Freestyle pilots fly small camera drones through trees and car parks, and crash them weekly. Many don't want to build their own. They want a 5-inch FPV freestyle quadcopter, sold assembled, that flies on the six-cell packs they own, sends live video to goggles and carries an action camera.

It flies in dry weather over grass, dust and concrete, mostly near hover, with full-throttle bursts of a few seconds. Pieces that break or wear must be sold singly, and a broken rotor support must be changeable without opening the electronics bay. The craft must be visible from behind at dusk.

The maker is a small model-aircraft firm. It and its suppliers can machine, cast, forge, print in several plastics, mould, cut and fold sheet, lay up composites, weld, wind coils and assemble electronics.

| Item | Target or limit |
|---|---|
| Volume | 400 a year |
| Works cost | at most €250 |
| Mass without battery | at most 500 g |
| Case space, propellers turned any way, no action camera | 300 long × 340 wide × 100 mm high |
| Propellers | 5-inch class, 127 to 132 mm |
| Full thrust | 15 N per rotor |
| Battery | 25.2 V full, 250 g, XT60 plug, 20 mm strap; presses down with 20 N in hard manoeuvres |
| Action camera | 160 g, standard three-prong joint with 3 mm fingers and M5 bolt; takes a 100 N rearward knock |
| Flight camera | tilts from level to at least 35° up |
| Owners' replacement motors | M3 on a 16 mm circle |
| Owners' replacement flight boards | M3 on a 30.5 mm square |

---

## What the flying asks

At its limits the craft weighs 500 + 250 + 160 = 910 g, or 8.9 N. Hover takes 2.2 N a rotor, and full thrust of 60 N is 6.7 times the weight. The frame cases are 15 N up at each motor, 20 N down on the deck and 100 N aft on the action camera.

## Fitting four discs round a nose

The propellers sweep 129.4 mm. The nose must hold a camera between two walls and comes out 27 mm wide.

| Choice | Option | Result |
|---|---|---|
| Rotor layout | square, 165 mm sides | 36 mm between front discs, tight beside the nose's screw heads; 294 mm long, nearly the whole case |
| | **172 mm across, 137 mm fore and aft** | 43 mm between front discs, 7.6 mm between front and rear; 266 mm long |
| Frame | one-piece plate | one broken arm scraps it |
| | **four separate arms** | an arm is a spare |
| Arm sheet | carbon laminate | much stiffer, several times the price |
| | **phenolic laminate, 7 mm** | cheap; adequate in flight, weaker in a crash |
| Soft pieces | printed | no tools, but 2,800 pieces a year at about an hour each |
| | **moulded** | four tools, short cycles |

The €250 aim decides the last two rows.

## Arms that change with the deck shut

Each arm runs under a deck standoff at x ±32.5, y ±22 and lies between a 3 mm bottom plate and a 2.5 mm clamp plate. Two M3 screws, 14 mm apart, hold it. With both out, it draws outward while the deck stays shut. Its leads are unsoldered at a small board on the arm, and a rear arm's LED strip is peeled off.

The motor sits 73.4 mm beyond the outer screw, so thrust gives 15 × 73.4 = 1,100 N mm there. The section beside the 3.2 mm hole is 8.8 × 7 mm, so the stress is 1,100 / 72 = 15 MPa, and at most three times that at the hole's edge, against roughly 100 MPa for the laminate. With a modulus near 7 GPa the tip rises 0.8 mm. A 5 mm arm would see 30 MPa and rise 2.3 mm.

## Thrust from a 22 mm stator

Ideal power for 15 N through this disc is 15 N × 21.6 m/s = 324 W. At 30,000 rpm that is 0.10 N m, or about 0.16 N m at 65 % efficiency. The bought wound stator is rated at 1,855 rpm/V, which gives 9.55 / 1,855 = 0.0051 N m/A, so its 35 A peak makes 0.18 N m. Hover needs under 0.03 N m, against 0.10 N m rated.

A complete bought motor would save labour. Building round a bought stator lets us sell shafts and bearings singly.

- **Rotor:** fourteen magnets sit in a steel flux ring pressed into an aluminium bell. The air gap is 0.2 mm, so rim and hub bore are turned in one chucking. The ring's 1.0 mm wall is estimated to run near saturation, so it can't be thinner.
- **Bearings:** two shielded 684 bearings, for dust. A 1.0 mm O-ring squeezed into 0.8 mm takes up the shaft's end play. Thrust also pulls on it, so the rotor may rise slightly.
- **Propeller drive:** friction under one M5 nut. Passing 0.18 N m at 4.5 mm mean radius and 0.2 friction needs 200 N, which a light pull on the spanner gives.
- **Blade roots:** thrust bends each with 5 N × 38 mm = 190 N mm. At 30,000 rpm a blade's 0.91 g, centred 30 mm out, pulls with 270 N, so a mean rise of 0.7 mm, or 0.025 rad of lean, balances that. The root's stiffness keeps about 0.025 × √(2,350 MPa × 5.3 mm⁴ × 270 N) = 46 N mm, or 9 MPa, and the pull adds 270 / 18 = 15 MPa.

Four M3 × 10 screws pass the 7 mm arm and enter the motor by 3 mm, leaving 1.6 mm below the windings. Their heads bear on the arm itself, so a motor fits with or without its soft guard.

## Stacking the electronics under 20 mm of deck

The speed controller and flight controller stand on grommets, 5 mm apart. Their screws end 17.5 mm above the clamp plate, which leaves 2.5 mm under a deck on 20 mm standoffs. The video harness and camera cable run between the screws, over the upper board. The video unit hangs behind the stack, under a tail holder whose mast leans the antenna 33° aft. That keeps the craft 90 mm high.

Two 12 AWG leads rise through the deck to the XT60 plug, and a tie too large for their hole takes any pull. Three 20 AWG leads serve each motor. An LED strip lies on the trailing edge of each rear arm.

## A nose that takes the knocks

Two nylon cheeks hold the flight camera. Rubber cushions of 1.5 mm are squeezed into 1.25 mm gaps and hold the tilt; a screw in an arc slot stops it at 0° and 40°.

The action camera mount hooks round a cross standoff. A rearward knock moves it 0.5 mm, and then its back meets the deck's front edge.

## Materials and processes

| Pieces | Material | Process and what it asks |
|---|---|---|
| Arms, bottom, clamp and top plates | phenolic laminate | routed; flat, with rounded inside corners |
| Standoffs | aluminium 7075-T6 | turned, tapped, anodised |
| Cheeks | PA12 | powder printed; bosses and rings need no tool |
| Guards, chin, camera mount, tail holder | TPU, 95 Shore A | injection moulded; draft, and one slide each |
| Pads, cushions, insulator | rubber | cut from sheet |
| Motor base, bell | aluminium 7075-T6 | turned, then milled |
| Flux ring | steel S235 | turned from tube, zinc coated |
| Shaft | stainless steel 420 | turned, hardened, ground |
| Propellers | PC | injection moulded; 1.2 mm thick to the tip so that they fill |
| Circuit boards | FR4 | etched and reflowed |

Stators, magnets, bearings, camera, video unit, receiver, antennas, capacitor, plug and fasteners are bought.

## Building it, and opening it again

The arms go on the bottom plate, then the clamp plate with its nuts and stack screws already in. Guards and motors follow, then arm boards, capacitor and stack. The camera cage drops in as a unit and the chin slides on. The video harness and camera cable are plugged in before the top deck comes down. The propellers go on last, after a test without them. For service, the mount's two screws come out and it swings off; four screws at the standoffs then free the deck.

## Check against the brief

| Target | Verdict |
|---|---|
| 400 a year | to be tested; the processes suit it |
| €250 | not costed; phenolic sheet and moulded soft pieces serve it, but bought units, labour and tools must be priced before release |
| 500 g | to be weighed; the aim is 400 g, the piece-by-piece estimate about 450 g |
| Case space | met: 266 × 301 × 90 mm, within 300 × 340 × 100 |
| Propeller class | met: 129.4 mm, within 127 to 132 |
| 15 N a rotor | to be tested; about 0.16 of 0.18 N m, and some 25 MPa at the blade roots, where polycarbonate yields near 60. A blade could fly off at someone, so a spin test behind a guard must confirm that margin |
| 25.2 V supply | met; capacitor 35 V, switches 40 V |
| 20 N on deck | met: 8.8 N × 18.5 mm on the 11 × 2.5 mm beside the front strap slot gives 14 MPa, and even four times that at the slot's ends, 57 MPa, is well under the laminate's 100 |
| Strap and plug | met: 22 and 24 mm slots, XT60; under the deck the strap has only 1.2 mm over the camera cable, which can give |
| 100 N knock | to be tested; the mount's 2 mm hook lip is the thin spot. The knock acts 11 mm above the deck's edge and lifts the hook, 16 mm ahead of the block's back, with some 70 N. The lip's bending must be worked out, and the lip thickened if it opens |
| Action camera joint | met: 3.0 mm middle prong, 3.2 mm gaps, 5.2 mm bore |
| Camera tilt | met: 0 to 40°, where 35° is asked |
| Motor and board patterns | met: 16 mm circle, 30.5 mm square |
| Support changed with bay shut | met: two frame screws, four motor screws, soldered leads, and at the rear an LED strip to peel off |
| Pieces sold singly | partly missed: bell, ring and magnets go as a set, and so do stator and motor base. Question to the buyer: may each set count as one piece, as the first is balanced together and the second bonded? |
| Dust | to be tested; bearings shielded, windings open |
| Seen at dusk | to be tested |
| Live video | to be tested, with the goggles at flying distance |

Weak spots that stay open, among them overheating and unbalanced rotors, which the cut-back and the balancing below must prevent:

- Laminate arms will break in crashes that carbon would survive. Crash trials must show whether weekly crashes call for thicker arms or carbon. With about 45 g at the tip they ring near 100 Hz, which the flight controller's filters must handle.
- The tail holder clears the rear propellers by only 2.7 mm. If they touch in a full-thrust run, its flanks and the deck's edges above them, which clear by 3.1 mm, must be cut back.
- Full throttle draws some 140 A through a plug rated at 60 A. That, the thin motor leads and the speed controller allow bursts in flight only. In still air the controller would overheat. So its firmware cuts the current back to the plug's 60 A after a few seconds above that, at any throttle, and sooner when hot; a still-air test of plug, leads and controller must still set the time and temperature. Long climbs lose thrust.
- There is no fuse or switch. Disarming by radio stops the motors, and unplugging isolates them. Question to the buyer: is that enough, or must a fuse be added?
- Each rotor is balanced to G6.3 with putty, on a bench balancing machine that the firm must still buy.

The current cut-back is firmware, so the model that follows doesn't show it. It must be in and tested, the blades spin-tested, the rotors balanced and the fuse question answered before any craft is sold; the question of spare sets can be settled meanwhile.

design.py (build123d, millimetres) builds the pieces and their assembly, and ends with product, the parts list, where each made piece names the folder of its shop programs. Its other words: bodies: what moves as one, the first standing still; joins: how the copies of a body hold; joints: a tree, each at 0 in the pose drawn; stops: copies that meet at the end of a range; cables: drawn only; order: each copy with the way it comes from, and how far; show: about six seconds of the product at work; yearly: how many are made in a year; spec: the ratings, loads, sizes and flows of such a product; drives: what moves each axis; tools: tool points with their payload; balances: it walks, flies, swims or balances. Part 1 of 2:

FILE: design.py
"""5-inch FPV freestyle quadcopter. +x is aft, -y is the craft's left side, the floor is z = 0."""
import math

from build123d import *


# ---------------------------------------------------------------- fasteners
M2, M25, M3, M5 = 2.0, 2.5, 3.0, 5.0
M2_CLEAR, M3_CLEAR, M3_PRINTED, M25_CORE, M3_CORE = 2.3, 3.2, 3.4, 2.05, 2.5
BUTTON_HEADS = {M25: (4.7, 1.4, 1.5), M3: (5.7, 1.65, 2.0)}  # ISO 7380: head diameter, head height, key
CAP_HEADS = {M2: (3.8, 2.0, 1.5), M3: (5.5, 3.0, 2.5)}  # ISO 4762: likewise
PRESS_NUT_D, PRESS_NUT_H, PRESS_NUT_SHANK_D, PRESS_NUT_SHANK_L = 6.3, 1.5, 4.2, 0.9
INSERT_D, INSERT_L, INSERT_HOLE_L = 4.0, 4.0, 6.5
TIE_W, TIE_T, TIE_HEAD = 2.5, 1.0, (3.0, 4.0, 4.0)
DRAFT, FIT_DRAFT = 1.0, 0.6

# ---------------------------------------------------------------- frame
MOTOR_X, MOTOR_Y = 68.5, 86.0
POST_X, POST_Y = 32.5, 22.0  # the standoffs stand on the arms' centre lines
BOTTOM_T, ARM_T, CLAMP_T, TOP_T = 3.0, 7.0, 2.5, 2.5
STANDOFF_D, STANDOFF_L, CROSS_L, STANDOFF_CHAMFER = 5.0, 20.0, 22.0, 0.2
STANDOFF_THREAD = 7.5
EDGE_CHAMFER = 0.5
Z_BOTTOM = BUTTON_HEADS[M3][1]  # the craft stands on these screw heads, which lie level with the guards' toes
Z_ARM = Z_BOTTOM + BOTTOM_T
Z_CLAMP = Z_ARM + ARM_T
Z_DECK = Z_CLAMP + CLAMP_T
Z_TOP = Z_DECK + STANDOFF_L
Z_ROOF = Z_TOP + TOP_T

# An arm's own x runs outward from its motor's axis. Outlines are (x, y, corner radius) for one side.
ARM_ANGLE = math.degrees(math.atan2(MOTOR_Y - POST_Y, MOTOR_X - POST_X))
ARM_SIN, ARM_COS = math.sin(math.radians(ARM_ANGLE)), math.cos(math.radians(ARM_ANGLE))
ARM_HALF = 6.0
ARM_SPAN = (MOTOR_Y - POST_Y) / ARM_SIN
ARM_SCREW_PITCH = 14.0
ARM_ROOT = (MOTOR_Y - 0.1) / ARM_SIN  # left and right roots butt on the centre line
PAD_HALF, PAD_TIP, PAD_TIP_HALF = 14.2, 20.0, 4.5
ARM_OUTLINE = [(-ARM_ROOT, 0, 1), (-ARM_ROOT + ARM_HALF * ARM_COS / ARM_SIN, ARM_HALF, 1), (-17, ARM_HALF, 8), (-6, PAD_HALF, 3), (0, PAD_HALF, 3), (PAD_TIP, PAD_TIP_HALF, 2)]
ARM_SHAFT_HOLE = 7.0
ROOT_X, ROOT_Y = POST_X - ARM_SCREW_PITCH * ARM_COS, POST_Y - ARM_SCREW_PITCH * ARM_SIN
STACK_PITCH = 30.5  # the standard flight stack's hole square

NOSE_X, NOSE_HALF, NOSE_STEP_X = -74.3, CROSS_L / 2 - 0.2, -55.0
BOTTOM_OUTLINE = [(NOSE_X, NOSE_HALF, 1), (NOSE_STEP_X, NOSE_HALF, 1.2), (NOSE_STEP_X, 15, 2), (-51, 22, 12), (-48.5, 34, 3), (-40, 37, 3), (-32, 29.5, 4), (-25, 29, 4), (-17, 22, 8),
                  (17, 22, 8), (25, 29, 4), (32, 29.5, 4), (40, 37, 3), (48.5, 34, 3), (50, 20, 12), (53, 10, 5)]
BOTTOM_WINDOW = (22.0, 16.0, 4.0)  # length, width, corner radius
BOTTOM_VENT_X, BOTTOM_VENT = 40.5, (11.0, 18.0, 4.0)
DRIVER_HOLE = 6.5  # reaches the stack screws
COAX_SLOT_END, COAX_SLOT_W = -56.0, 4.4
TAB_X, TAB_L, TAB_PLAY = -47.0, 7.0, 0.3  # the cheeks' tabs
TIE_SLOT = (4.6, 2.4)
CLAMP_OUTLINE = [(-29, 0, 10), (-32, 13, 6), (-39.5, 21, 4.5), (-33, 28.5, 4.5), (-25, 21.5, 6), (-17, 20.5, 6)]  # a quarter
CLAMP_WINDOW = (18.0, 18.0, 4.0)

TOP_OUTLINE = [(-55, 13.5, 1.5), (-49, 16.8, 6), (-38, 17.2, 2.5), (-36.5, 26, 3.8), (-30, 26.2, 4), (-21, 16.5, 8), (21, 16.5, 8), (30, 26.8, 5), (67.5, 15.5, 1.2), (59, 8, 1.6), (68.5, 4, 3)]
STRAP_SLOTS = [(-18.2, 22.0), (-14.0, 22.0), (22.3, 24.0)]  # x and length, for 20 mm webbing
SLOT_W = 2.1
LEAD_HOLE_X, LEAD_HOLE = -37.8, (10.5, 5.5)
TOP_TRIANGLE = [(-26.8, 18, 1.1), (-17, 13, 1.1), (-26, 12.8, 1.1)]
TOP_WINDOW = [(40, 0, 1.2), (46, 4, 2), (54, 1.6, 1.2)]
VTX_X, VTX_PITCH = 42.0, 20.0  # the video units' standard 20 mm M2 hole square
VTX_SLOT_SWEEP = 4.2
GILL_SLOT = ((40.0, 7.5), (47.0, 15.5))
TIE_HOLE_AT = (28.3, 13.5)
MOUNT_SCREW_X, MOUNT_SCREW_Y = -41.0, 13.0
TAIL_SCREW_X = 64.0

PAD_T, PAD_GROOVE = 3.0, 0.3
LARGE_PAD_X, LARGE_PAD = 3.8, (31.5, 27.0, 2.0)
LARGE_PAD_PATTERN = [[(0, -13), (0, 13)], *[[(0, -13), (x, -8.7), (-x, 0), (x, 8.7), (0, 13)] for x in (-14.5, 14.5)]]
SMALL_PAD_X, SMALL_PAD_OUTLINE = 24.5, [(0, 11, 1), (3, 11, 1), (5.5, 7.3, 1), (13.5, 6.5, 1.5)]
SMALL_PAD_PATTERN = [[(1, -8), (12.5, -4), (1, 0), (12.5, 4), (1, 8)]]

# ---------------------------------------------------------------- nose
CHEEK_IN, CHEEK_T = CROSS_L / 2, 2.5
CHEEK_OUT = CHEEK_IN + CHEEK_T
UPPER_CROSS, LOWER_CROSS = (-62.7, 35.0), (-80.8, 6.8)  # x and z
CHEEK_REAR = -39.5
CHEEK_PROFILE = [(-85, Z_BOTTOM, 3), (-85, 9, 3), (-82.8, 12, 2), (-83.8, 15.5, 3), (-77, 28, 12), (-66, 39, 5), (-60, 39, 3), (-56, Z_TOP, 0), (CHEEK_REAR, Z_TOP, 0), (CHEEK_REAR, Z_ARM, 0),
                 (NOSE_STEP_X - 1.3, Z_ARM, 0), (NOSE_STEP_X - 1.3, Z_BOTTOM, 0)]
WING_T, WING_OUTLINE = 3.0, [(-58, CHEEK_OUT - 1), (-58, CHEEK_OUT), (-36, 24.5), (-33, 18), (CHEEK_REAR, CHEEK_OUT - 1)]
WING_KEEL = (-57.0, 20.0)  # x and z where the wing's underside runs into the wall
FOOT_OUTLINE, FOOT_PEAK = [(-55, CHEEK_OUT - 0.5), (-44, 20), (CHEEK_REAR - 0.5, CHEEK_OUT - 0.5)], (-43.0, 17.0)
CHEEK_RIB, CHEEK_RIB_W, CHEEK_RIB_H = ((-57.5, 15.3), (-46, 20.3)), 2.0, 0.7
RING_D, RING_BORE = 8.4, STANDOFF_D + 0.3
INSERT_BOSS_D, INSERT_BOSS_H = 8.0, 8.0
PIVOT_X, PIVOT_Z = -66.0, 18.3
TILT, TILT_MAX, TILT_SCREW_R = 25.0, 40.0, 4.6
ROSETTE_D, ROSETTE_DEEP, ROSETTE_SLOTS = 15.5, 0.5, 4
CAMERA_W, CAMERA_H, CAMERA_FRONT, CAMERA_BACK = 19.5, 20.0, 5.0, 8.0  # micro camera
LENS_D, LENS_FRONT, LENS_RING_D, LENS_GLASS_D = 18.0, 12.5, 14.5, 10.5
CUSHION_D, CUSHION_T = 13.5, 1.5
T_ANTENNA_X, T_ANTENNA_D, T_ANTENNA_HALF, T_CAP_D, T_CAP_L = -76.0, 3.0, 33.0, 4.4, 13.0
T_ANTENNA_Z = Z_BOTTOM + BOTTOM_T / 2
CHIN_PROFILE = [(-71, 0.3, 0), (-84, 0.3, 2), (-88, 4.5, 2), (-87.5, 8.5, 2), (-83, 11, 2), (-78.5, 10.5, 2), (-75, 6.5, 1), (-71, 6.5, 0)]
CHIN_HORN, CHIN_HORN_W = [(-87.5, 5, 0), (-89.5, 11, 1), (-88, 15, 1), (-84, 15.5, 1), (-80.5, 10, 0)], 5.0
CHIN_LIP, CHIN_LIP_W = [(-87.5, 5, 0), (-89, 5.8, 0.5), (-88.6, 9.5, 1), (-85.5, 9.5, 0)], 7.0

# The action camera's standard three-prong mount: 3.0 fingers in 3.2 gaps, on an M5 screw. The prongs' sizes hold at their roots.
KNUCKLE_X, KNUCKLE_Z, KNUCKLE_R, KNUCKLE_BORE = -57.5, 46.6, 7.5, 5.2
PRONG_GAP, PRONG_MIDDLE, PRONG_OUTER, PRONG_HALF, PRONG_LEAD_IN = 3.2, 3.0, 5.0, 7.0, 0.5  # their flanks run straight down to the block
Z_PRONG_ROOT = KNUCKLE_Z - KNUCKLE_R - 0.2
MOUNT_FLANGE_T, MOUNT_BLOCK_H, MOUNT_BLOCK_HALF, MOUNT_FRONT, MOUNT_BACK = 1.6, 5.6, 10.7, -65.5, -47.0
MOUNT_OUTLINE = [(-58, MOUNT_BLOCK_HALF, 0), (-50, MOUNT_BLOCK_HALF, 2), (-44, 17, 3), (-37.2, 17, 3.5), (-37.2, 9, 3), (-44, 7, 2)]
MOUNT_SPOT_D = 13.0  # clears the block for a thumbscrew's shoulder
MOUNT_NUT_AF, MOUNT_NUT_DEEP = 7.7, 3.5  # the TPU grips the 8.0 flats of an ISO 4032 M5 nut
MOUNT_HOOK, MOUNT_HOOK_DROP = (-64.5, -55.5), 4.5  # its ends along x, and its depth under the upper cross standoff's axis

# ---------------------------------------------------------------- tail
HOLDER_T = 3.0
HOLDER_OUTLINE = [(26, 15, 2), (27.5, 27.5, 4.5), (35, 27, 5), (61, 16, 3), (66, 11.5, 3), (74, 9, 3), (80, 2.5, 2)]
HOLDER_WINDOW_X, HOLDER_WINDOW = 45.0, (20.0, 12.0, 3.0)
MAST_FOOT, MAST_LEAN = (79.8, 33.6), 33.0  # x and z; degrees aft of upright
MAST_D, MAST_BORE, MAST_SLIT = 8.0, 3.4, 2.3  # the stem snaps in through the slit, and two ties draw the mast tight on it
MAST_RIB = (12.0, 5.0, 7.0)  # from the screw's boss to the mast's foot
CUP_D, CUP_STEP, CUP_LEDGE = 22.5, 0.6, 1.8
MAST_END, CUP_CONE, CUP_FLOOR, CUP_BAND, CUP_RIM, CUP_LIP = -6.0, 34.0, 41.0, 42.5, 47.0, 51.0  # heights along the mast
ANTENNA_D, ANTENNA_TOP, ANTENNA_STEM_D, ANTENNA_END = 17.5, 61.5, 3.5, -5.0
MAST_TIES = (5.0, 31.0)
VTX_SIZE = (32.5, 30.5, 14.5)
Z_VTX = Z_TOP - HOLDER_T - VTX_SIZE[2]

# ---------------------------------------------------------------- motor guard
GUARD_FLOOR, GUARD_RIM, GUARD_PLAY, GUARD_CHAMFER = 4.6, 1.6, 0.1, 0.8
GUARD_HEAD_D = 5.7  # the motor screws' heads pass through the sole and bear on the arm; their tips stay 1.6 under the windings
GUARD_MOUTH, GUARD_TOE_X, GUARD_HEEL = -9.0, 8.0, 2.4  # the sole is flat beyond the toe, and thins to the heel at the mouth
GUARD_OUTLINE = [(GUARD_MOUTH, 16, 0), (0, 17.5, 3), (24.2, 7.2, 3.5)]
GUARD_RELIEF, GUARD_RELIEF_SPAN = 1.4, (0.15, 0.7)  # depth under the rim, and from where to where along each flank
GUARD_OPENING = [(GUARD_MOUTH - 1, 12.4, 0), (1.5, 12.7, 2), (16.5, 4.8, 1.5)]
GUARD_CORE, GUARD_SKIN = [(10.5, 8.5, 1.5), (21, 4.5, 1.5)], 2.0  # hollows the toe from below
GUARD_TAB, GUARD_TAB_DROP = [(13, 3.4), (17, 1.6), (17, 8), (13, 8)], 0.7  # in each corner of the rim's opening

# ---------------------------------------------------------------- 2207 motor; heights from its foot
MOTOR_BOLT_CIRCLE = 16.0  # the standard 16 mm M3 motor foot
BASE_D, BASE_H, BASE_SCALLOP_D, BASE_SCALLOP_R = 23.0, 4.0, 9.0, 11.2
TUBE_D, TUBE_H, TUBE_STEP_D, TUBE_SHOULDER_D = 11.0, 13.0, 12.4, 8.0
BEARING_BORE, BEARING_D, BEARING_W, BEARING_INNER_D, BEARING_OUTER_BORE = 4.0, 9.0, 4.0, 5.6, 6.0  # 684
BEARING_SEAT_D = BEARING_D - 0.01  # an N7 seat; a tighter one would close the bearing's play
BEARING_Z = (0.5, TUBE_H - BEARING_W)
STATOR_D, STATOR_H, STATOR_Z, STATOR_TEETH = 22.0, 7.0, 5.8, 12
STATOR_HUB_D, TOOTH_W, TOOTH_TIP_T, TOOTH_GAP, COIL_END = 13.2, 2.0, 0.8, 1.2, 1.2
AIR_GAP, MAGNET_T, MAGNET_L, MAGNET_ARC, MAGNET_COUNT = 0.2, 1.0, 8.0, 21.0, 14
MAGNET_SEAT_Z, POCKET_PLAY, POCKET_SPAN, POCKET_CORNER = 13.6, 0.05, (7.5, 13.1), 1.05  # the bell's pockets space and seat the magnets
BOND = 0.06  # diametral play of a bonded seat
RING_ID, RING_EDGE = STATOR_D + 2 * (AIR_GAP + MAGNET_T), 0.15
BELL_D, BELL_BAND_D, BELL_BORE, BELL_STEP_D = 28.4, 28.0, 26.4, 22.6
BELL_Z, BELL_BAND, BELL_STEP_Z, BELL_CEILING, BELL_SHOULDER_Z = 4.5, (6.0, 12.6), 12.8, 14.6, 14.4
BELL_BROW, BELL_CROWN, SEAT_D, SEAT_Z = (12.8, 15.8), (6.5, 17.1), 12.0, 17.5
BELL_WINDOWS, WINDOW_SPAN, WINDOW_CORNER, WINDOW_FLOOR, SPOKE_W = 9, (6.9, 12.2), 1.3, 14.4, 1.5
BELL_HUB_BORE, SHAFT_PRESS, RING_PRESS = 5.5, 0.03, 0.05
SHAFT_END, SHAFT_TOP, SHAFT_COLLAR_D, SHAFT_NOSE_D, SHAFT_NOSE_H = -0.3, 30.5, 7.0, 5.4, 0.5
LAND_D, SHAFT_SEAT_TOP, SHAFT_THREAD_END = 4.97, SEAT_Z - 0.2, SEAT_Z + 5  # the M5 stud's plain land centres the propeller
SHAFT_HOLLOW_D, SHAFT_HOLLOW_L, SHAFT_TAP_L = 2.2, 8.0, 6.0
O_RING_CORD, WASHER = 1.0, (2.7, 6.0, 0.5)
LEAD_IN = 0.3

# ---------------------------------------------------------------- propeller 5.1 x 4 x 3
HUB_D, HUB_H, HUB_BORE, HUB_DRAFT, BLADES = 13.0, 6.5, 5.0, 0.8, 3  # the bore has no draft: it centres on the shaft's land
HUB_CORE_D, HUB_CORE_R, HUB_CORE_L = 1.8, 4.5, 4.5
TRAILING_EDGE, BLADE_CAMBER = 0.3, 0.025
BLADE_NOSE, BLADE_TAIL = 2.5, 2.0  # the elliptic nose's length, in thicknesses; the length over which the tail thins to its edge
CHORD_STATIONS = (1, 0.93, 0.85, 0.75, 0.6, 0.4, 0.25, 0.12, 0.04, 0.01, 0)  # parts of the chord, from the nose
# radius; trailing and leading edge across the blade; their heights; thickness, which stays over polycarbonate's least wall out to the tip
BLADE = [(4.5, -3.0, 3.4, 1.6, 5.0, 2.4), (9, -4.3, 5.6, 1.1, 5.6, 2.2), (16, -5.0, 7.4, 0.7, 5.9, 1.9), (25, -5.0, 8.6, 0.7, 5.9, 1.6), (35, -3.8, 9.0, 1.0, 5.8, 1.4),
         (45, -2.0, 8.2, 1.8, 5.4, 1.2), (54, -1.0, 6.3, 2.7, 4.9, 1.2), (60, -0.7, 4.3, 3.3, 4.6, 1.2), (64.7, -0.5, 1.7, 3.8, 4.3, 1.2)]
PROP_NUT_FLANGE, PROP_NUT_AF, PROP_NUT_HEX_H, PROP_NUT_H = (11.0, 1.0), 8.0, 4.3, 6.0
# name: side along x, side along y, a blade's direction
ROTORS = {"front left": (-1, -1, 177), "front right": (-1, 1, 179), "rear right": (1, 1, -11), "rear left": (1, -1, 6)}

# ---------------------------------------------------------------- boards and electrics
BOARD_T, STACK_HOLE = 1.6, 4.0
GROMMET_D, GROMMET_SHORT, GROMMET_LONG, STACK_SQUEEZE = 6.0, 1.5, 2.5, 0.2
GROMMET_H = GROMMET_SHORT + BOARD_T + GROMMET_LONG
Z_STACK = Z_DECK + PRESS_NUT_H
Z_ESC = Z_STACK + GROMMET_SHORT
Z_FC = Z_STACK + GROMMET_H + GROMMET_LONG
ESC_SIZE = (49.6, 44.0, 2.0)
PHASE_PADS_X, PHASE_PAD_Y = (2.4, 7.2, 12.0), 20.0
BATTERY_PAD_X, BATTERY_PAD_Y, BATTERY_PAD, BATTERY_HOLE = -20.5, 4.0, (7.0, 6.0), 3.9  # clear of the frame's nuts
INSULATOR, INSULATOR_T = (10.0, 13.0, 1.0), 1.0  # on the clamp plate, under the battery pads
PLUS_SIDE = -1  # the left battery pad and lead are plus: they reach the XT60's square end, and minus its bevelled end
FC_SIZE = (38.0, 38.0, 3.0)
SOCKET_X, SOCKET_MOUTH, SOCKET_H, HARNESS_Y, VIDEO_SOCKET_Y = 15.2, 2.6, 1.5, 6.0, -5.3  # JST SH sockets facing aft
RECEIVER_SOCKET_AT = (-7.6, -15.8)  # JST SH, facing left
LED_PADS_X, WIRE_PAD_Y, WIRE_PAD_PITCH = 7.0, 17.2, 2.2
ARM_BOARD_X, ARM_BOARD, ARM_BOARD_T, TAPE_T = -45.4, (43.0, 9.0, 1.0), 1.6, 0.4
ARM_BOARD_PAD_X, ARM_BOARD_PAD, PHASE_PITCH = 16.7, (8.6, 2.3), 2.8  # wire pads on the top only; the underside is closed by its mask
STRIP_X, STRIP, STRIP_T, STRIP_PADS_X, STRIP_PAD_Y = -47.5, (54.0, 5.5, 0.5), 0.8, (-25.4, -23.0), 1.2
CAPACITOR_X, CAPACITOR_D, CAPACITOR_L = -42.5, 12.5, 20.0
RECEIVER_AT, RECEIVER = (-47.0, 20.3), (11.0, 11.0, 3.0)  # x and z on the left cheek
COAX_SOCKET_D, COAX_SOCKET_H, RECEIVER_COAX_AT = 2.0, 1.25, (-3.5, 3.0)  # U.FL; from the receiver's middle
HARNESS_SOCKET, CAMERA_SOCKET, SOCKET_DEEP, SOCKET_KEY = (7.0, 2.0), (5.0, 2.4), 2.0, 0.6  # on the video unit and the camera: JST SH, six ways, and the camera cable's own
VTX_SOCKET_Z, VTX_CAMERA_Y, VTX_COAX_AT, CAMERA_SOCKET_AT = 28.8, -9.5, (-11.0, 27.0), (-5.5, 6.0)
LOOP_X, LOOP_Z = -2.0, 32.0  # the video harness's service loop lies over the flight controller
XT60_BODY, XT60_BEVEL, XT60_POLES, XT60_SLEEVE = (15.6, 8.2, 16.0), 2.6, 7.2, (5.2, 13.0)  # XT60: width, height, length
LEAD_LEAN, LEAD_TIE_DROP, LEAD_SQUEEZED = 14.0, 4.4, 3.2  # the battery leads lean forward through the top plate; their tie under it
PLUG_AT, PLUG_RISE, PLUG_ROLL = (-27.0, 2.5, 78.0), 18.0, -15.0
BATTERY_WIRE, PHASE_WIRE, SIGNAL_WIRE, THIN_WIRE, CAMERA_WIRE = 4.0, 1.7, 1.0, 0.8, 1.8  # 12 AWG, 20 AWG, coaxial and sleeved leads, 28 AWG, the camera's bundle
FULL_VOLTS, MOTOR_PEAK_AMPS, PHASE_RMS_AMPS = 25.2, 35, 29
THRUST, BATTERY_LOAD = 15, 20  # newtons at full throttle: from each rotor, and from a 250 g pack on the top plate
CAMERA_KNOCK = 100  # newtons on the mount's knuckle

ON_FLOOR = (Align.CENTER, Align.CENTER, Align.MIN)
HANGING = (Align.CENTER, Align.CENTER, Align.MAX)
CORNERS = [(sx, sy) for sx, sy, _ in ROTORS.values()]
SIDES = (-1, 1)


def both_sides(half):
    """A whole outline from the corners on its +y side."""
    return half + [(x, -y, *rest) for x, y, *rest in reversed(half) if y]


def outline(corners):
    """A face through corners (x, y, radius)."""
    face = Face(Wire.make_polygon([(x, y) for x, y, _ in corners]))
    for x, y, radius in corners:
        if radius:
            face = face.fillet_2d(radius, [face.vertices().sort_by_distance((x, y, 0))[0]])
    return face if face.normal_at().Z > 0 else -face


def four(x, y):
    return [(sx * x, sy * y) for sx, sy in CORNERS]


def polar(radius, angle):
    return radius * math.cos(math.radians(angle)), radius * math.sin(math.radians(angle))


def lean(length, angle):
    """How far a drafted wall leans over that length."""
    return length * math.tan(math.radians(angle))


def side_plane(y):
    """The plane of a side profile (x, z) at y; its normal is -y."""
    return Plane.XZ.offset(-y)


def turned(profile):
    """The solid that a half section of (radius, z) sweeps about z."""
    with BuildPart() as body:
        with BuildSketch(Plane.XZ) as section:
            Polygon(*profile, align=None)
        revolve(section.sketch, Axis.Z)
    return body.part


def rim_of(part):
    return part.faces().sort_by(Axis.Z)[-1].outer_wire().edges()


def make_arm():
    with BuildPart() as arm:
        with BuildSketch():
            add(outline(both_sides(ARM_OUTLINE)))
            Circle(ARM_SHAFT_HOLE / 2, mode=Mode.SUBTRACT)
            with PolarLocations(MOTOR_BOLT_CIRCLE / 2, 4, 45):
                Circle(M3_CLEAR / 2, mode=Mode.SUBTRACT)
            with Locations((-ARM_SPAN, 0), (-ARM_SPAN - ARM_SCREW_PITCH, 0)):
                Circle(M3_CLEAR / 2, mode=Mode.SUBTRACT)
        extrude(amount=ARM_T)
        chamfer(rim_of(arm), EDGE_CHAMFER)
    return arm.part


def make_bottom_plate():
    with BuildPart() as plate:
        with BuildSketch():
            add(outline(both_sides(BOTTOM_OUTLINE)))
            SlotCenterPoint((NOSE_X, 0), (COAX_SLOT_END, 0), COAX_SLOT_W, mode=Mode.SUBTRACT)
            RectangleRounded(*BOTTOM_WINDOW, mode=Mode.SUBTRACT)
            with Locations((BOTTOM_VENT_X, 0)):
                RectangleRounded(*BOTTOM_VENT, mode=Mode.SUBTRACT)
            with Locations(*four(POST_X, POST_Y), *four(ROOT_X, ROOT_Y)):
                Circle(M3_CLEAR / 2, mode=Mode.SUBTRACT)
            with GridLocations(STACK_PITCH, STACK_PITCH, 2, 2):
                Circle(DRIVER_HOLE / 2, mode=Mode.SUBTRACT)
            with Locations([(TAB_X, side * (CHEEK_IN + CHEEK_T / 2)) for side in SIDES]):
                SlotOverall(TAB_L + TAB_PLAY, CHEEK_T + TAB_PLAY, mode=Mode.SUBTRACT)
            with Locations([(CAPACITOR_X, side * (CAPACITOR_D + TIE_T) / 2) for side in SIDES]):
                SlotOverall(*TIE_SLOT, mode=Mode.SUBTRACT)
        extrude(amount=BOTTOM_T)
        chamfer(rim_of(plate), EDGE_CHAMFER)
    return plate.part


def make_clamp_plate():
    with BuildPart() as plate:
        with BuildSketch():
            add(outline(both_sides(CLAMP_OUTLINE + [(-x, y, r) for x, y, r in reversed(CLAMP_OUTLINE)])))
            RectangleRounded(*CLAMP_WINDOW, mode=Mode.SUBTRACT)
            with Locations(four(POST_X, POST_Y)):
                Circle(M3_CLEAR / 2, mode=Mode.SUBTRACT)
            with Locations(*four(ROOT_X, ROOT_Y), *four(STACK_PITCH / 2, STACK_PITCH / 2)):
                Circle(PRESS_NUT_SHANK_D / 2, mode=Mode.SUBTRACT)
        extrude(amount=CLAMP_T)
        chamfer(rim_of(plate), EDGE_CHAMFER)
    return plate.part


def make_top_plate():
    with BuildPart() as plate:
        with BuildSketch():
            add(outline(both_sides(TOP_OUTLINE)))
            add(outline(both_sides(TOP_WINDOW)), mode=Mode.SUBTRACT)
            for x, length in STRAP_SLOTS:
                with Locations((x, 0)):
                    SlotOverall(length, SLOT_W, rotation=90, mode=Mode.SUBTRACT)
            with Locations((LEAD_HOLE_X, 0)):
                SlotOverall(*LEAD_HOLE, rotation=90, mode=Mode.SUBTRACT)
            for side in SIDES:
                add(outline([(x, side * y, r) for x, y, r in TOP_TRIANGLE]), mode=Mode.SUBTRACT)
                SlotArc(Edge.make_line(*[(x, side * y) for x, y in GILL_SLOT]), SLOT_W, mode=Mode.SUBTRACT)
                for x in (VTX_X - VTX_PITCH / 2, VTX_X + VTX_PITCH / 2):
                    SlotArc(Edge.make_line((x, side * VTX_PITCH / 2), (x + VTX_SLOT_SWEEP, side * (VTX_PITCH / 2 + VTX_SLOT_SWEEP))), M2_CLEAR, mode=Mode.SUBTRACT)
                with Locations((TIE_HOLE_AT[0], side * TIE_HOLE_AT[1])):
                    Circle(M2 / 2, mode=Mode.SUBTRACT)
            with Locations(*four(POST_X, POST_Y), *[(MOUNT_SCREW_X, side * MOUNT_SCREW_Y) for side in SIDES], (TAIL_SCREW_X, 0)):
                Circle(M3_CLEAR / 2, mode=Mode.SUBTRACT)
        extrude(amount=TOP_T)
        chamfer(rim_of(plate), EDGE_CHAMFER)
    return plate.part


def standoff(length):
    """A round spacer, tapped M3 at each end."""
    with BuildPart() as post:
        Cylinder(STANDOFF_D / 2, length, align=ON_FLOOR)
        chamfer(post.edges().filter_by(GeomType.CIRCLE), STANDOFF_CHAMFER)
        Hole(M3_CORE / 2)
        with Locations((0, 0, 0), (0, 0, length)):
            Cylinder(M3 / 2, 2 * STANDOFF_THREAD, mode=Mode.SUBTRACT)
    return post.part


def make_standoff():
    return standoff(STANDOFF_L)


def make_cross_standoff():
    return standoff(CROSS_L)


# ================================================================ rubber
def grooved_pad(shape, pattern):
    with BuildPart() as pad:
        extrude(shape, PAD_T)
        with BuildSketch(Plane.XY.offset(PAD_T)):
            for line in pattern:
                for start, end in zip(line, line[1:]):
                    SlotArc(Edge.make_line(start, end), PAD_GROOVE)
        extrude(amount=-PAD_GROOVE, mode=Mode.SUBTRACT)
    return pad.part


def make_large_pad():
    return grooved_pad(RectangleRounded(*LARGE_PAD), LARGE_PAD_PATTERN)


def make_small_pad():
    return grooved_pad(outline(both_sides(SMALL_PAD_OUTLINE)), SMALL_PAD_PATTERN)


def make_camera_cushion():
    with BuildPart() as cushion:
        with BuildSketch():
            with Locations((TILT_SCREW_R / 4, 0)):
                Circle(CUSHION_D / 2)
            with Locations((0, 0), (TILT_SCREW_R, 0)):
                Circle(M2_CLEAR / 2, mode=Mode.SUBTRACT)
        extrude(amount=CUSHION_T)
    return cushion.part


# ================================================================ guards, nose and tail
def guard_pocket():
    """The room for the arm's tip, which widens toward the mouth."""
    mouth, tip = GUARD_MOUTH - 1, PAD_TIP + 1
    with BuildPart() as pocket:
        with BuildSketch():
            add(outline(both_sides([(mouth, PAD_HALF + lean(-mouth, DRAFT), 0)] + ARM_OUTLINE[-2:])))
            offset(amount=GUARD_PLAY)
        extrude(amount=2 * ARM_T, both=True)
        with BuildSketch(Plane.XZ):
            flare_out = lean(tip - mouth, FIT_DRAFT)
            Polygon((mouth, -flare_out), (tip, 0), (tip, ARM_T), (mouth, ARM_T + flare_out), align=None)
        extrude(amount=2 * PAD_HALF, both=True, mode=Mode.INTERSECT)
    return pocket.part


def make_motor_guard():
    """A shoe that slides over the arm's tip; the motor screws' heads stand in its sole and keep it there. z = 0 is the arm's underside."""
    with BuildPart() as guard:
        with BuildSketch(Plane.XY.offset(ARM_T)) as plan:
            add(outline(both_sides(GUARD_OUTLINE)))
        extrude(amount=-ARM_T - GUARD_FLOOR, taper=DRAFT)
        extrude(plan.sketch, GUARD_RIM)
        chamfer(guard.edges().group_by(Axis.Z)[-1] + guard.edges().group_by(Axis.Z)[0], GUARD_CHAMFER)
        add(guard_pocket(), mode=Mode.SUBTRACT)
        with BuildSketch(Plane.XY.offset(ARM_T + GUARD_RIM)):
            add(outline(both_sides(GUARD_OPENING)))
        extrude(amount=-GUARD_TAB_DROP, mode=Mode.SUBTRACT)
        with BuildSketch(Plane.XY.offset(ARM_T)):
            add(outline(both_sides(GUARD_OPENING)))
            for side in SIDES:
                add(outline([(x, side * y, 1) for x, y in GUARD_TAB]), mode=Mode.SUBTRACT)
        extrude(amount=GUARD_RIM, mode=Mode.SUBTRACT)
        with BuildSketch(Plane.XY.offset(-GUARD_FLOOR)):
            for side in SIDES:
                flank = Edge.make_line(*[(x, side * y) for x, y, _ in GUARD_OUTLINE[1:]])
                SlotArc(flank.trim(*GUARD_RELIEF_SPAN), 2 * GUARD_RELIEF)
        extrude(amount=GUARD_FLOOR + ARM_T, taper=DRAFT, mode=Mode.SUBTRACT)
        with BuildSketch(Plane.XZ):
            Polygon((GUARD_MOUTH, -GUARD_FLOOR), (GUARD_TOE_X, -GUARD_FLOOR), (GUARD_MOUTH, -GUARD_HEEL), align=None)
        extrude(amount=2 * PAD_HALF, both=True, mode=Mode.SUBTRACT)
        with BuildSketch():
            Circle(ARM_SHAFT_HOLE / 2)
            with PolarLocations(MOTOR_BOLT_CIRCLE / 2, 4, 45):
                Circle(GUARD_HEAD_D / 2)
            with Locations([polar(MOTOR_BOLT_CIRCLE / 2, side * 135) for side in SIDES]):  # the inner two holes open to the mouth
                Rectangle(GUARD_HEAD_D, GUARD_HEAD_D, align=(Align.MAX, Align.CENTER))
        extrude(amount=-GUARD_FLOOR, taper=-DRAFT, mode=Mode.SUBTRACT)
        with BuildSketch(Plane.XY.offset(-GUARD_FLOOR)):
            add(outline(both_sides(GUARD_CORE)))
        extrude(amount=GUARD_FLOOR - GUARD_SKIN, taper=DRAFT, mode=Mode.SUBTRACT)
    return guard.part


def flare(base, z_base, peak):
    """A gusset that tapers from an outline at one height to a point (x, z) within the cheek's wall."""
    tip = Vertex(peak[0], CHEEK_OUT - 0.5, peak[1])
    return Solid.make_loft([Wire.make_polygon([(x, y, z_base) for x, y in base]), tip], ruled=True)


def make_right_cheek():
    with BuildPart() as cheek:
        with BuildSketch(side_plane(CHEEK_OUT)):
            add(outline(CHEEK_PROFILE))
        extrude(amount=CHEEK_T)
        # the wing reaches back to a ring round the front standoff
        with BuildSketch(Plane.XY.offset(Z_TOP)):
            Polygon(*reversed(WING_OUTLINE), align=None)
            with Locations((-POST_X, POST_Y)):
                Circle(RING_D / 2)
        extrude(amount=-WING_T)
        add(flare(WING_OUTLINE, Z_TOP - WING_T, WING_KEEL))
        add(flare(FOOT_OUTLINE, Z_ARM, FOOT_PEAK))
        with BuildSketch(side_plane(CHEEK_OUT)):
            SlotArc(Edge.make_line(*CHEEK_RIB), CHEEK_RIB_W)
        extrude(amount=-CHEEK_RIB_H, taper=40)
        with Locations((MOUNT_SCREW_X, MOUNT_SCREW_Y, Z_TOP)):
            Cylinder(INSERT_BOSS_D / 2, INSERT_BOSS_H, align=HANGING)
            Hole(INSERT_D / 2, INSERT_HOLE_L)
        with Locations((-POST_X, POST_Y, Z_TOP)):
            Hole(RING_BORE / 2)
        with BuildSketch(Plane.XY.offset(Z_ARM)):
            with Locations((TAB_X, CHEEK_IN + CHEEK_T / 2)):
                SlotOverall(TAB_L, CHEEK_T)
        extrude(amount=-BOTTOM_T + TAB_PLAY)
        # the rosette round the camera's pivot: its rear slot limits the tilt
        with BuildSketch(side_plane(CHEEK_OUT)):
            with Locations((PIVOT_X, PIVOT_Z)):
                Circle(ROSETTE_D / 2)
        extrude(amount=ROSETTE_DEEP, mode=Mode.SUBTRACT)
        with BuildSketch(side_plane(CHEEK_OUT)):
            with Locations(UPPER_CROSS, LOWER_CROSS):
                Circle(M3_PRINTED / 2)
            with Locations((T_ANTENNA_X, Z_BOTTOM)):
                SlotCenterToCenter(BOTTOM_T, T_ANTENNA_D + 0.3, rotation=90)
            with Locations((PIVOT_X, PIVOT_Z)):
                Circle(M2_CLEAR / 2)
                with PolarLocations(0, ROSETTE_SLOTS):
                    SlotArc(Edge.make_circle(TILT_SCREW_R, start_angle=-TILT_MAX + 2, end_angle=-2), M2_CLEAR)
        extrude(amount=CHEEK_T, mode=Mode.SUBTRACT)
    return cheek.part


def make_left_cheek():
    with BuildPart() as cheek:
        add(mirror(make_right_cheek(), Plane.XZ, mode=Mode.PRIVATE))
    return cheek.part


def chin_gap(width, length):
    """Room across the chin's front, which widens upward."""
    with BuildPart() as gap:
        with BuildSketch(Plane.YZ.offset(LOWER_CROSS[0])):
            Trapezoid(width + 2 * lean(PIVOT_Z, DRAFT), PIVOT_Z, 90 - DRAFT, rotation=180, align=(Align.CENTER, Align.MAX))
        extrude(amount=length, both=True)
    return gap.part


def make_chin():
    """The bumper on the lower cross standoff; its fork straddles the bottom plate and traps the receiver's antenna."""
    with BuildPart() as chin:
        with BuildSketch(Plane.XZ):
            add(outline(CHIN_HORN))
        extrude(amount=NOSE_HALF, both=True, taper=FIT_DRAFT)
        add(chin_gap(2 * (NOSE_HALF - CHIN_HORN_W), NOSE_HALF), mode=Mode.SUBTRACT)
        with BuildSketch(Plane.XZ):
            add(outline(CHIN_PROFILE))
        extrude(amount=NOSE_HALF, both=True, taper=FIT_DRAFT)
        with BuildSketch(Plane.YZ.offset(CHIN_LIP[0][0] - 2)):
            Trapezoid(CHIN_LIP_W, PIVOT_Z, 90 - DRAFT, align=(Align.CENTER, Align.MIN))
        lip_flanks = extrude(amount=5, mode=Mode.PRIVATE)
        with BuildSketch(Plane.XZ):
            add(outline(CHIN_LIP))
        add(extrude(amount=CHIN_LIP_W, both=True, taper=FIT_DRAFT, mode=Mode.PRIVATE) & lip_flanks)
        with BuildSketch(Plane.XZ):
            SlotCenterPoint((NOSE_X + 3, T_ANTENNA_Z), (T_ANTENNA_X, T_ANTENNA_Z), BOTTOM_T + 0.1)
        extrude(amount=NOSE_HALF, both=True, taper=-FIT_DRAFT, mode=Mode.SUBTRACT)
        with BuildSketch(Plane.XZ):
            with Locations(LOWER_CROSS):
                Circle(RING_BORE / 2)
        extrude(amount=NOSE_HALF, both=True, mode=Mode.SUBTRACT)
        with BuildSketch(Plane.YZ.offset(PIVOT_X - LENS_FRONT - 0.4)):  # room for the lens when it looks level
            with Locations((0, PIVOT_Z)):
                Circle(LENS_D / 2 + 0.4)
        extrude(amount=LENS_FRONT, mode=Mode.SUBTRACT)
    return chin.part


PRONG_FACE = PRONG_MIDDLE / 2 + PRONG_GAP + PRONG_OUTER


def mount_side_cores():
    """The knuckle's bore, its nut's pocket, and the hook's slot."""
    floor = PRONG_FACE - MOUNT_NUT_DEEP
    with BuildPart() as cores:
        with BuildSketch(side_plane(-MOUNT_BLOCK_HALF)):
            with Locations((KNUCKLE_X, KNUCKLE_Z)):
                Circle(KNUCKLE_BORE / 2)
        extrude(amount=-2 * MOUNT_BLOCK_HALF)
        with BuildSketch(side_plane(floor)):
            with Locations((KNUCKLE_X, KNUCKLE_Z)):
                RegularPolygon(MOUNT_NUT_AF / 2, 6, major_radius=False)
        extrude(amount=floor - MOUNT_BLOCK_HALF, taper=-FIT_DRAFT)
        with BuildSketch(side_plane(PRONG_FACE - PRONG_LEAD_IN)):
            with Locations((KNUCKLE_X, KNUCKLE_Z)):
                RegularPolygon(MOUNT_NUT_AF / 2, 6, major_radius=False)
        extrude(amount=PRONG_FACE - PRONG_LEAD_IN - MOUNT_BLOCK_HALF, taper=-30)
        with BuildSketch(side_plane(-MOUNT_BLOCK_HALF)):
            SlotCenterPoint((MOUNT_HOOK[0], UPPER_CROSS[1]), UPPER_CROSS, STANDOFF_D)
        extrude(amount=-2 * MOUNT_BLOCK_HALF, taper=-FIT_DRAFT)
    return cores.part


def make_camera_mount():
    """Its front hooks round the upper cross standoff; with its two screws out, it swings up and off."""
    prong_h, pitch = KNUCKLE_Z + PRONG_HALF - Z_PRONG_ROOT, PRONG_MIDDLE / 2 + PRONG_GAP + PRONG_OUTER / 2
    with BuildPart() as prongs:
        with BuildSketch(Plane.XY.offset(Z_PRONG_ROOT)):
            with Locations((KNUCKLE_X, 0)):
                Rectangle(2 * PRONG_HALF, PRONG_MIDDLE)
            with Locations([(KNUCKLE_X, side * pitch) for side in SIDES]):
                Rectangle(2 * PRONG_HALF, PRONG_OUTER)
        extrude(amount=prong_h, taper=FIT_DRAFT)
        chamfer(prongs.edges().group_by(Axis.Z)[-1].filter_by(Axis.Y), PRONG_HALF * (1 - math.tan(math.pi / 8)))
        crowns = prongs.edges().filter_by(lambda edge: edge.center().Z > KNUCKLE_Z + 3 and abs(edge.tangent_at().Y) < 0.5)
        chamfer(crowns, PRONG_LEAD_IN)
    with BuildPart() as mount:
        with BuildSketch(Plane.XY.offset(Z_ROOF)):
            with Locations(((MOUNT_FRONT + MOUNT_BACK) / 2, 0)):
                RectangleRounded(MOUNT_BACK - MOUNT_FRONT, 2 * MOUNT_BLOCK_HALF, 1.5)
        extrude(amount=MOUNT_BLOCK_H, taper=FIT_DRAFT)
        chamfer(rim_of(mount), 0.6)
        with BuildSketch(Plane.XZ):
            with Locations((KNUCKLE_X, KNUCKLE_Z)):
                Circle(MOUNT_SPOT_D / 2)
        extrude(amount=MOUNT_BLOCK_HALF, both=True, mode=Mode.SUBTRACT)
        with BuildSketch(Plane.XY.offset(Z_PRONG_ROOT)):
            with Locations([(KNUCKLE_X, side * (PRONG_MIDDLE + PRONG_GAP) / 2) for side in SIDES]):
                Rectangle(4 * KNUCKLE_R, PRONG_GAP)
        extrude(amount=MOUNT_BLOCK_H, taper=-FIT_DRAFT, mode=Mode.SUBTRACT)
        add(prongs.part)
        with BuildSketch(Plane.XY.offset(Z_ROOF)):
            add(outline(both_sides(MOUNT_OUTLINE)))
            with Locations([(MOUNT_SCREW_X, side * MOUNT_SCREW_Y) for side in SIDES]):
                Circle(M3_PRINTED / 2, mode=Mode.SUBTRACT)
        extrude(amount=MOUNT_FLANGE_T)
        with BuildSketch(Plane.XY.offset(Z_ROOF)):
            with Locations((sum(MOUNT_HOOK) / 2, 0)):
                Rectangle(MOUNT_HOOK[1] - MOUNT_HOOK[0], 2 * MOUNT_BLOCK_HALF)
        extrude(amount=UPPER_CROSS[1] - MOUNT_HOOK_DROP - Z_ROOF, taper=DRAFT)
        chamfer(mount.edges().group_by(Axis.Z)[0].sort_by(Axis.X)[-1], MOUNT_HOOK_DROP)
        add(mount_side_cores(), mode=Mode.SUBTRACT)
    return mount.part


MAST = Pos(MAST_FOOT[0], 0, MAST_FOOT[1]) * Rot(0, MAST_LEAN, 0)


def cup_hollow():
    """The antenna's seat, along the mast; a cone hollows the floor inside the ledge that it stands on."""
    seat_r = ANTENNA_D / 2
    return turned([(0, CUP_CONE), (MAST_BORE / 2, CUP_CONE), (seat_r - CUP_LEDGE, CUP_FLOOR), (seat_r, CUP_FLOOR), (seat_r + lean(CUP_LIP - CUP_FLOOR, FIT_DRAFT), CUP_LIP), (0, CUP_LIP)])


def make_tail_holder():
    """The plate between top plate and video unit, with the slit mast and cup that carry the video antenna."""
    mast_r, cup_r = MAST_D / 2, CUP_D / 2
    with BuildPart() as mast:
        add(turned([(0, MAST_END), (mast_r + 2, MAST_END), (mast_r + 2, -2), (mast_r, 2.5), (mast_r, CUP_CONE), (cup_r - CUP_STEP, CUP_FLOOR - 1), (cup_r - CUP_STEP, CUP_BAND), (cup_r, CUP_BAND + CUP_STEP),
                    (cup_r, CUP_RIM), (cup_r - CUP_STEP, CUP_RIM + CUP_STEP), (cup_r - CUP_STEP, CUP_LIP), (0, CUP_LIP)]))
        with BuildSketch(Plane.XZ):  # the lip rises only in front
            Polygon((-3, CUP_LIP), (0, CUP_RIM), (CUP_D, CUP_RIM), (CUP_D, CUP_LIP), align=None)
        extrude(amount=CUP_D, both=True, mode=Mode.SUBTRACT)
    with BuildPart() as holder:
        with BuildSketch(Plane.XY.offset(Z_TOP)):
            add(outline(both_sides(HOLDER_OUTLINE)))
            with Locations((HOLDER_WINDOW_X, 0)):
                RectangleRounded(*HOLDER_WINDOW, mode=Mode.SUBTRACT)
            with Locations([(POST_X, side * POST_Y) for side in SIDES]):
                Circle(RING_BORE / 2, mode=Mode.SUBTRACT)
            with Locations((VTX_X, 0)), GridLocations(VTX_PITCH, VTX_PITCH, 2, 2):
                Circle(M2_CLEAR / 2, mode=Mode.SUBTRACT)
        extrude(amount=-HOLDER_T, taper=DRAFT)
        add(MAST * mast.part)
        with BuildSketch(Plane.XY.offset(Z_TOP)):
            with Locations((TAIL_SCREW_X, 0)):
                Rectangle(*MAST_RIB[:2], align=(Align.MIN, Align.CENTER))
        extrude(amount=-MAST_RIB[2], taper=DRAFT)
        with Locations((TAIL_SCREW_X, 0, Z_TOP)):
            Cone(INSERT_BOSS_D / 2 - lean(INSERT_BOSS_H, DRAFT), INSERT_BOSS_D / 2, INSERT_BOSS_H, align=HANGING)
            Hole(INSERT_D / 2, INSERT_HOLE_L)
        add(MAST * cup_hollow(), mode=Mode.SUBTRACT)
        with BuildSketch(Plane(MAST).offset(2 * MAST_END)):
            Circle(MAST_BORE / 2)
            Trapezoid(MAST_SLIT + 2 * lean(CUP_D, 2 * DRAFT), CUP_D, 90 - 2 * DRAFT, rotation=90, align=(Align.CENTER, Align.MAX))
        extrude(amount=CUP_LIP - 2 * MAST_END, mode=Mode.SUBTRACT)
    return holder.part


# ================================================================ motor
def make_motor_base():
    seat_r, tube_r, lower_seat = BEARING_SEAT_D / 2, (TUBE_D - BOND) / 2, BEARING_Z[0] + BEARING_W
    with BuildPart() as base:
        add(turned([(seat_r + LEAD_IN, 0), (BASE_D / 2 - LEAD_IN, 0), (BASE_D / 2, LEAD_IN), (BASE_D / 2, BASE_H - 1), (BASE_D / 2 - 1, BASE_H), (TUBE_STEP_D / 2, BASE_H), (TUBE_STEP_D / 2, STATOR_Z),
                    (tube_r, STATOR_Z), (tube_r, TUBE_H - LEAD_IN), (tube_r - LEAD_IN, TUBE_H), (seat_r + LEAD_IN, TUBE_H), (seat_r, TUBE_H - LEAD_IN), (seat_r, BEARING_Z[1]),
                    (TUBE_SHOULDER_D / 2, BEARING_Z[1]), (TUBE_SHOULDER_D / 2, lower_seat), (seat_r, lower_seat), (seat_r, LEAD_IN)]))
        with PolarLocations(MOTOR_BOLT_CIRCLE / 2, 4, 45):
            Hole(M3 / 2, BASE_H)
        with PolarLocations(BASE_SCALLOP_R, 4):  # air and the leads pass between the four lugs
            Hole(BASE_SCALLOP_D / 2, BASE_H)
    return base.part


def make_bell():
    """With its ring and magnets in, each bell is balanced to G6.3 by epoxy putty under the magnets' ends; the putty is not drawn"""
    rim_r, band_r, bore_r, hub_r = BELL_D / 2, BELL_BAND_D / 2, BELL_BORE / 2, BELL_HUB_BORE / 2
    step = rim_r - band_r
    with BuildPart() as bell:
        add(turned([(bore_r + LEAD_IN, BELL_Z), (rim_r - step, BELL_Z), (rim_r, BELL_Z + step), (rim_r, BELL_BAND[0] - 2 * step), (band_r, BELL_BAND[0]), (band_r, BELL_BAND[1]), (rim_r, BELL_BAND[1] + 2 * step),
                    (rim_r, BELL_SHOULDER_Z), BELL_BROW, BELL_CROWN, (SEAT_D / 2, SEAT_Z), (hub_r, SEAT_Z), (hub_r, BELL_CEILING + LEAD_IN), (hub_r + LEAD_IN, BELL_CEILING), (BELL_STEP_D / 2, BELL_CEILING),
                    (BELL_STEP_D / 2, BELL_STEP_Z), (bore_r, BELL_STEP_Z), (bore_r, BELL_Z + LEAD_IN)]))
        with BuildSketch(Plane.XY.offset(WINDOW_FLOOR)):
            with PolarLocations(0, BELL_WINDOWS):
                add(bell_window())
        extrude(amount=SEAT_Z - WINDOW_FLOOR, mode=Mode.SUBTRACT)
        with BuildSketch(Plane.XY.offset(BELL_STEP_Z)):
            with PolarLocations(0, MAGNET_COUNT, MAGNET_ARC / 2):
                add(magnet_pocket())
        extrude(amount=MAGNET_SEAT_Z - BELL_STEP_Z, mode=Mode.SUBTRACT)
    return bell.part


def sector(angle, wider, span, corner):
    """Part of a ring about +x, with its flanks moved out by 'wider' and its corners rounded."""
    inner, outer = span
    with BuildSketch() as shape:
        with Locations((-wider / math.sin(math.radians(angle / 2)), 0)):
            Polygon((0, 0), polar(2 * outer, -angle / 2), polar(2 * outer, angle / 2), align=None)
        Circle(outer, mode=Mode.INTERSECT)
        Circle(inner, mode=Mode.SUBTRACT)
        fillet(shape.vertices(), corner)
    return shape.sketch


def bell_window():
    return sector(360 / BELL_WINDOWS, -SPOKE_W / 2, WINDOW_SPAN, WINDOW_CORNER)


def magnet_pocket():
    return sector(MAGNET_ARC, POCKET_PLAY, POCKET_SPAN, POCKET_CORNER)


def make_flux_ring():
    with BuildPart() as ring:
        with BuildSketch(Plane.XY.offset(BELL_Z)):
            Circle((BELL_BORE + RING_PRESS) / 2)
            Circle(RING_ID / 2, mode=Mode.SUBTRACT)
        extrude(amount=BELL_STEP_Z - BELL_Z)
        chamfer(ring.edges().group_by(Axis.Z)[-1], RING_EDGE)
    return ring.part

def make_motor_shaft():
    """The propeller nut draws the collar up against the bell; the nose under the collar rests on the upper bearing."""
    journal_r, seat_r, collar_z = BEARING_BORE / 2, (BELL_HUB_BORE + SHAFT_PRESS) / 2, TUBE_H + SHAFT_NOSE_H
    with BuildPart() as shaft:
        add(turned([(0, SHAFT_END), (journal_r - 0.2, SHAFT_END), (journal_r, SHAFT_END + 0.2), (journal_r, TUBE_H), (SHAFT_NOSE_D / 2, TUBE_H), (SHAFT_NOSE_D / 2, collar_z), (SHAFT_COLLAR_D / 2, collar_z),
                    (SHAFT_COLLAR_D / 2, BELL_CEILING), (seat_r, BELL_CEILING), (seat_r, SHAFT_SEAT_TOP - LEAD_IN), (LAND_D / 2, SHAFT_SEAT_TOP), (LAND_D / 2, SHAFT_THREAD_END), (M5 / 2, SHAFT_THREAD_END),
                    (M5 / 2, SHAFT_TOP - 0.5), (M5 / 2 - 0.5, SHAFT_TOP), (0, SHAFT_TOP)]))
        with Locations((0, 0, SHAFT_TOP)):
            Cylinder(SHAFT_HOLLOW_D / 2, SHAFT_HOLLOW_L, align=HANGING, mode=Mode.SUBTRACT)
        with Locations((0, 0, SHAFT_END)):
            Cylinder(M25 / 2, SHAFT_TAP_L, align=ON_FLOOR, mode=Mode.SUBTRACT)
            Cylinder(M25_CORE / 2, SHAFT_TAP_L + 1.2, align=ON_FLOOR, mode=Mode.SUBTRACT)
    return shaft.part


def make_stator_core():
    with BuildPart() as core:
        with BuildSketch(Plane.XY.offset(STATOR_Z)):
            Circle(STATOR_D / 2)
            Circle(STATOR_D / 2 - TOOTH_TIP_T, mode=Mode.SUBTRACT)
            with PolarLocations(STATOR_D / 2, STATOR_TEETH, 180 / STATOR_TEETH):
                Rectangle(4 * TOOTH_TIP_T, TOOTH_GAP, mode=Mode.SUBTRACT)
            with PolarLocations(0, STATOR_TEETH):
                Rectangle((STATOR_D - TOOTH_TIP_T) / 2, TOOTH_W, align=(Align.MIN, Align.CENTER))
            Circle(STATOR_HUB_D / 2)
            Circle(TUBE_D / 2, mode=Mode.SUBTRACT)
        extrude(amount=STATOR_H)
    return core.part


def make_stator_winding():
    """Twelve coils, linked under the core."""
    inner, outer, height = STATOR_HUB_D / 2 + 0.1, STATOR_D / 2 - TOOTH_TIP_T - 0.4, STATOR_H + 2 * COIL_END
    with BuildPart() as coil:
        for radius in (inner, outer):
            with BuildSketch(Plane.YZ.offset(radius)):
                RectangleRounded(2 * radius * math.tan(math.pi / STATOR_TEETH) - 0.3, height, COIL_END)
        loft()
        Box(STATOR_D, TOOTH_W, STATOR_H, mode=Mode.SUBTRACT)
    with BuildPart() as winding:
        with Locations((0, 0, STATOR_Z + STATOR_H / 2)), PolarLocations(0, STATOR_TEETH):
            add(coil.part)
        with BuildSketch(Plane.XY.offset(STATOR_Z - COIL_END + 0.2)):
            Circle(inner + 0.6)
            Circle(TUBE_STEP_D / 2 + 0.1, mode=Mode.SUBTRACT)
        extrude(amount=COIL_END - 0.4)
    return winding.part


def make_magnet():
    with BuildPart() as magnet:
        with BuildSketch(Plane.XZ):
            with Locations((STATOR_D / 2 + AIR_GAP, MAGNET_SEAT_Z)):
                Rectangle(MAGNET_T - BOND / 2, MAGNET_L, align=(Align.MIN, Align.MAX))
        revolve(axis=Axis.Z, revolution_arc=MAGNET_ARC)
    return magnet.part


def sleeve(bore, outside, length):
    with BuildPart() as ring:
        with BuildSketch():
            Circle(outside / 2)
            Circle(bore / 2, mode=Mode.SUBTRACT)
        extrude(amount=length)
    return ring.part


def make_bearing_inner_ring():
    return sleeve(BEARING_BORE, BEARING_INNER_D, BEARING_W)


def make_bearing_outer_ring():
    return sleeve(BEARING_OUTER_BORE, BEARING_D, BEARING_W)


def make_o_ring():
    with BuildPart() as ring:
        Torus((BEARING_BORE + O_RING_CORD) / 2, O_RING_CORD / 2)
    return ring.part


def make_shaft_washer():
    return sleeve(*WASHER)


# ================================================================ propellers
def blade_line(row, side, hand):
    """Points from trailing to leading edge on a blade's back (side 1), face (-1) or camber line (0)."""
    radius, trailing, leading, z_trailing, z_leading, thickness = row
    chord, points = leading - trailing, []
    nose, tail = min(BLADE_NOSE * thickness / chord, 0.4), min(BLADE_TAIL / chord, 0.5)
    for s in CHORD_STATIONS:
        middle = z_leading + s * (z_trailing - z_leading) + 4 * BLADE_CAMBER * chord * s * (1 - s)
        into_nose, into_tail = max(1 - s / nose, 0), max(1 - (1 - s) / tail, 0)
        half = (thickness * math.sqrt(1 - into_nose ** 2) - (thickness - TRAILING_EDGE) * into_tail ** 1.6) / 2
        points.append((radius, hand * (leading - s * chord), middle + side * half))
    return points


def blade_section(row, hand):
    """An aerofoil with a round nose and a thin trailing edge."""
    points = blade_line(row, 1, hand) + blade_line(row, -1, hand)[-2::-1]
    along = [-s ** 0.5 for s in CHORD_STATIONS] + [s ** 0.5 for s in CHORD_STATIONS[-2::-1]]
    return Wire([Edge.make_spline(points, parameters=along), Edge.make_line(points[-1], points[0])])


def propeller(hand):
    """hand 1 turns anticlockwise, seen from above."""
    with BuildPart() as prop:
        Cone(HUB_D / 2, HUB_D / 2 - lean(HUB_H, HUB_DRAFT), HUB_H, rotation=(0, 0, 180), align=ON_FLOOR)
        with PolarLocations(0, BLADES):
            add(Solid.make_loft([blade_section(row, hand) for row in BLADE]))
        Cylinder(HUB_BORE / 2, HUB_H, align=ON_FLOOR, mode=Mode.SUBTRACT)
        Cone(HUB_BORE / 2 + LEAD_IN, HUB_BORE / 2, LEAD_IN, align=ON_FLOOR, mode=Mode.SUBTRACT)
        with PolarLocations(HUB_CORE_R, BLADES, 180 / BLADES):
            Cone(HUB_CORE_D / 2, HUB_CORE_D / 2 - 0.1, HUB_CORE_L, align=ON_FLOOR, mode=Mode.SUBTRACT)
    return prop.part


def make_clockwise_propeller():
    return propeller(-1)


def make_anticlockwise_propeller():
    return propeller(1)


# ================================================================ circuit boards
def stack_board(shape):
    with BuildPart() as board:
        extrude(shape, BOARD_T)
        with GridLocations(STACK_PITCH, STACK_PITCH, 2, 2):
            Hole(STACK_HOLE / 2)
    return board.part


def make_speed_controller():
    blank = stack_board(RectangleRounded(*ESC_SIZE))
    with BuildPart() as board:
        add(blank)
        with Locations([(BATTERY_PAD_X, side * BATTERY_PAD_Y) for side in SIDES]):
            Hole(BATTERY_HOLE / 2)
    return board.part


def make_flight_controller():
    return stack_board(RectangleRounded(*FC_SIZE))


def strip_of(size, thickness):
    with BuildPart() as strip:
        with BuildSketch():
            RectangleRounded(*size)
        extrude(amount=thickness)
    return strip.part


def make_arm_board():
    return strip_of(ARM_BOARD, ARM_BOARD_T)


def make_led_strip():
    return strip_of(STRIP, STRIP_T)


def make_insulator():
    return strip_of(INSULATOR, INSULATOR_T)


def make_foam_tape():
    return strip_of(ARM_BOARD, TAPE_T)


# ================================================================ bought units
def keyed_socket(size):
    """A socket's mouth, with a keyway that takes the plug one way up."""
    with BuildSketch() as mouth:
        Rectangle(*size)
        with Locations((size[0] / 2, size[1] / 2)):
            Rectangle(SOCKET_KEY, SOCKET_KEY, align=(Align.MAX, Align.MIN))
    return mouth.sketch


def make_camera():
    """It looks along -x, and its side screws lie along y."""
    with BuildPart() as camera:
        with BuildSketch(Plane.YZ.offset(-CAMERA_FRONT)):
            RectangleRounded(CAMERA_W, CAMERA_H, 2.5)
        extrude(amount=CAMERA_FRONT + CAMERA_BACK)
        chamfer(camera.edges().group_by(Axis.X)[-1], 1)
        add(turned([(0, 0), (LENS_D / 2, 0), (LENS_D / 2, LENS_FRONT - 0.6), (LENS_D / 2 - 0.6, LENS_FRONT), (LENS_RING_D / 2, LENS_FRONT), (LENS_RING_D / 2, LENS_FRONT - 0.6),
                    (LENS_GLASS_D / 2, LENS_FRONT - 0.6), (LENS_GLASS_D / 2, LENS_FRONT - 2), (0, LENS_FRONT - 2)]), rotation=(0, -90, 0))
        with BuildSketch(side_plane(CAMERA_W / 2), side_plane(4 - CAMERA_W / 2)):
            with Locations((0, 0), (TILT_SCREW_R, 0)):
                Circle(M2 / 2)
        extrude(amount=4, mode=Mode.SUBTRACT)
        with BuildSketch(Plane.YZ.offset(CAMERA_BACK)):
            with Locations(CAMERA_SOCKET_AT):
                add(keyed_socket(CAMERA_SOCKET))
        extrude(amount=-SOCKET_DEEP, mode=Mode.SUBTRACT)
    return camera.part
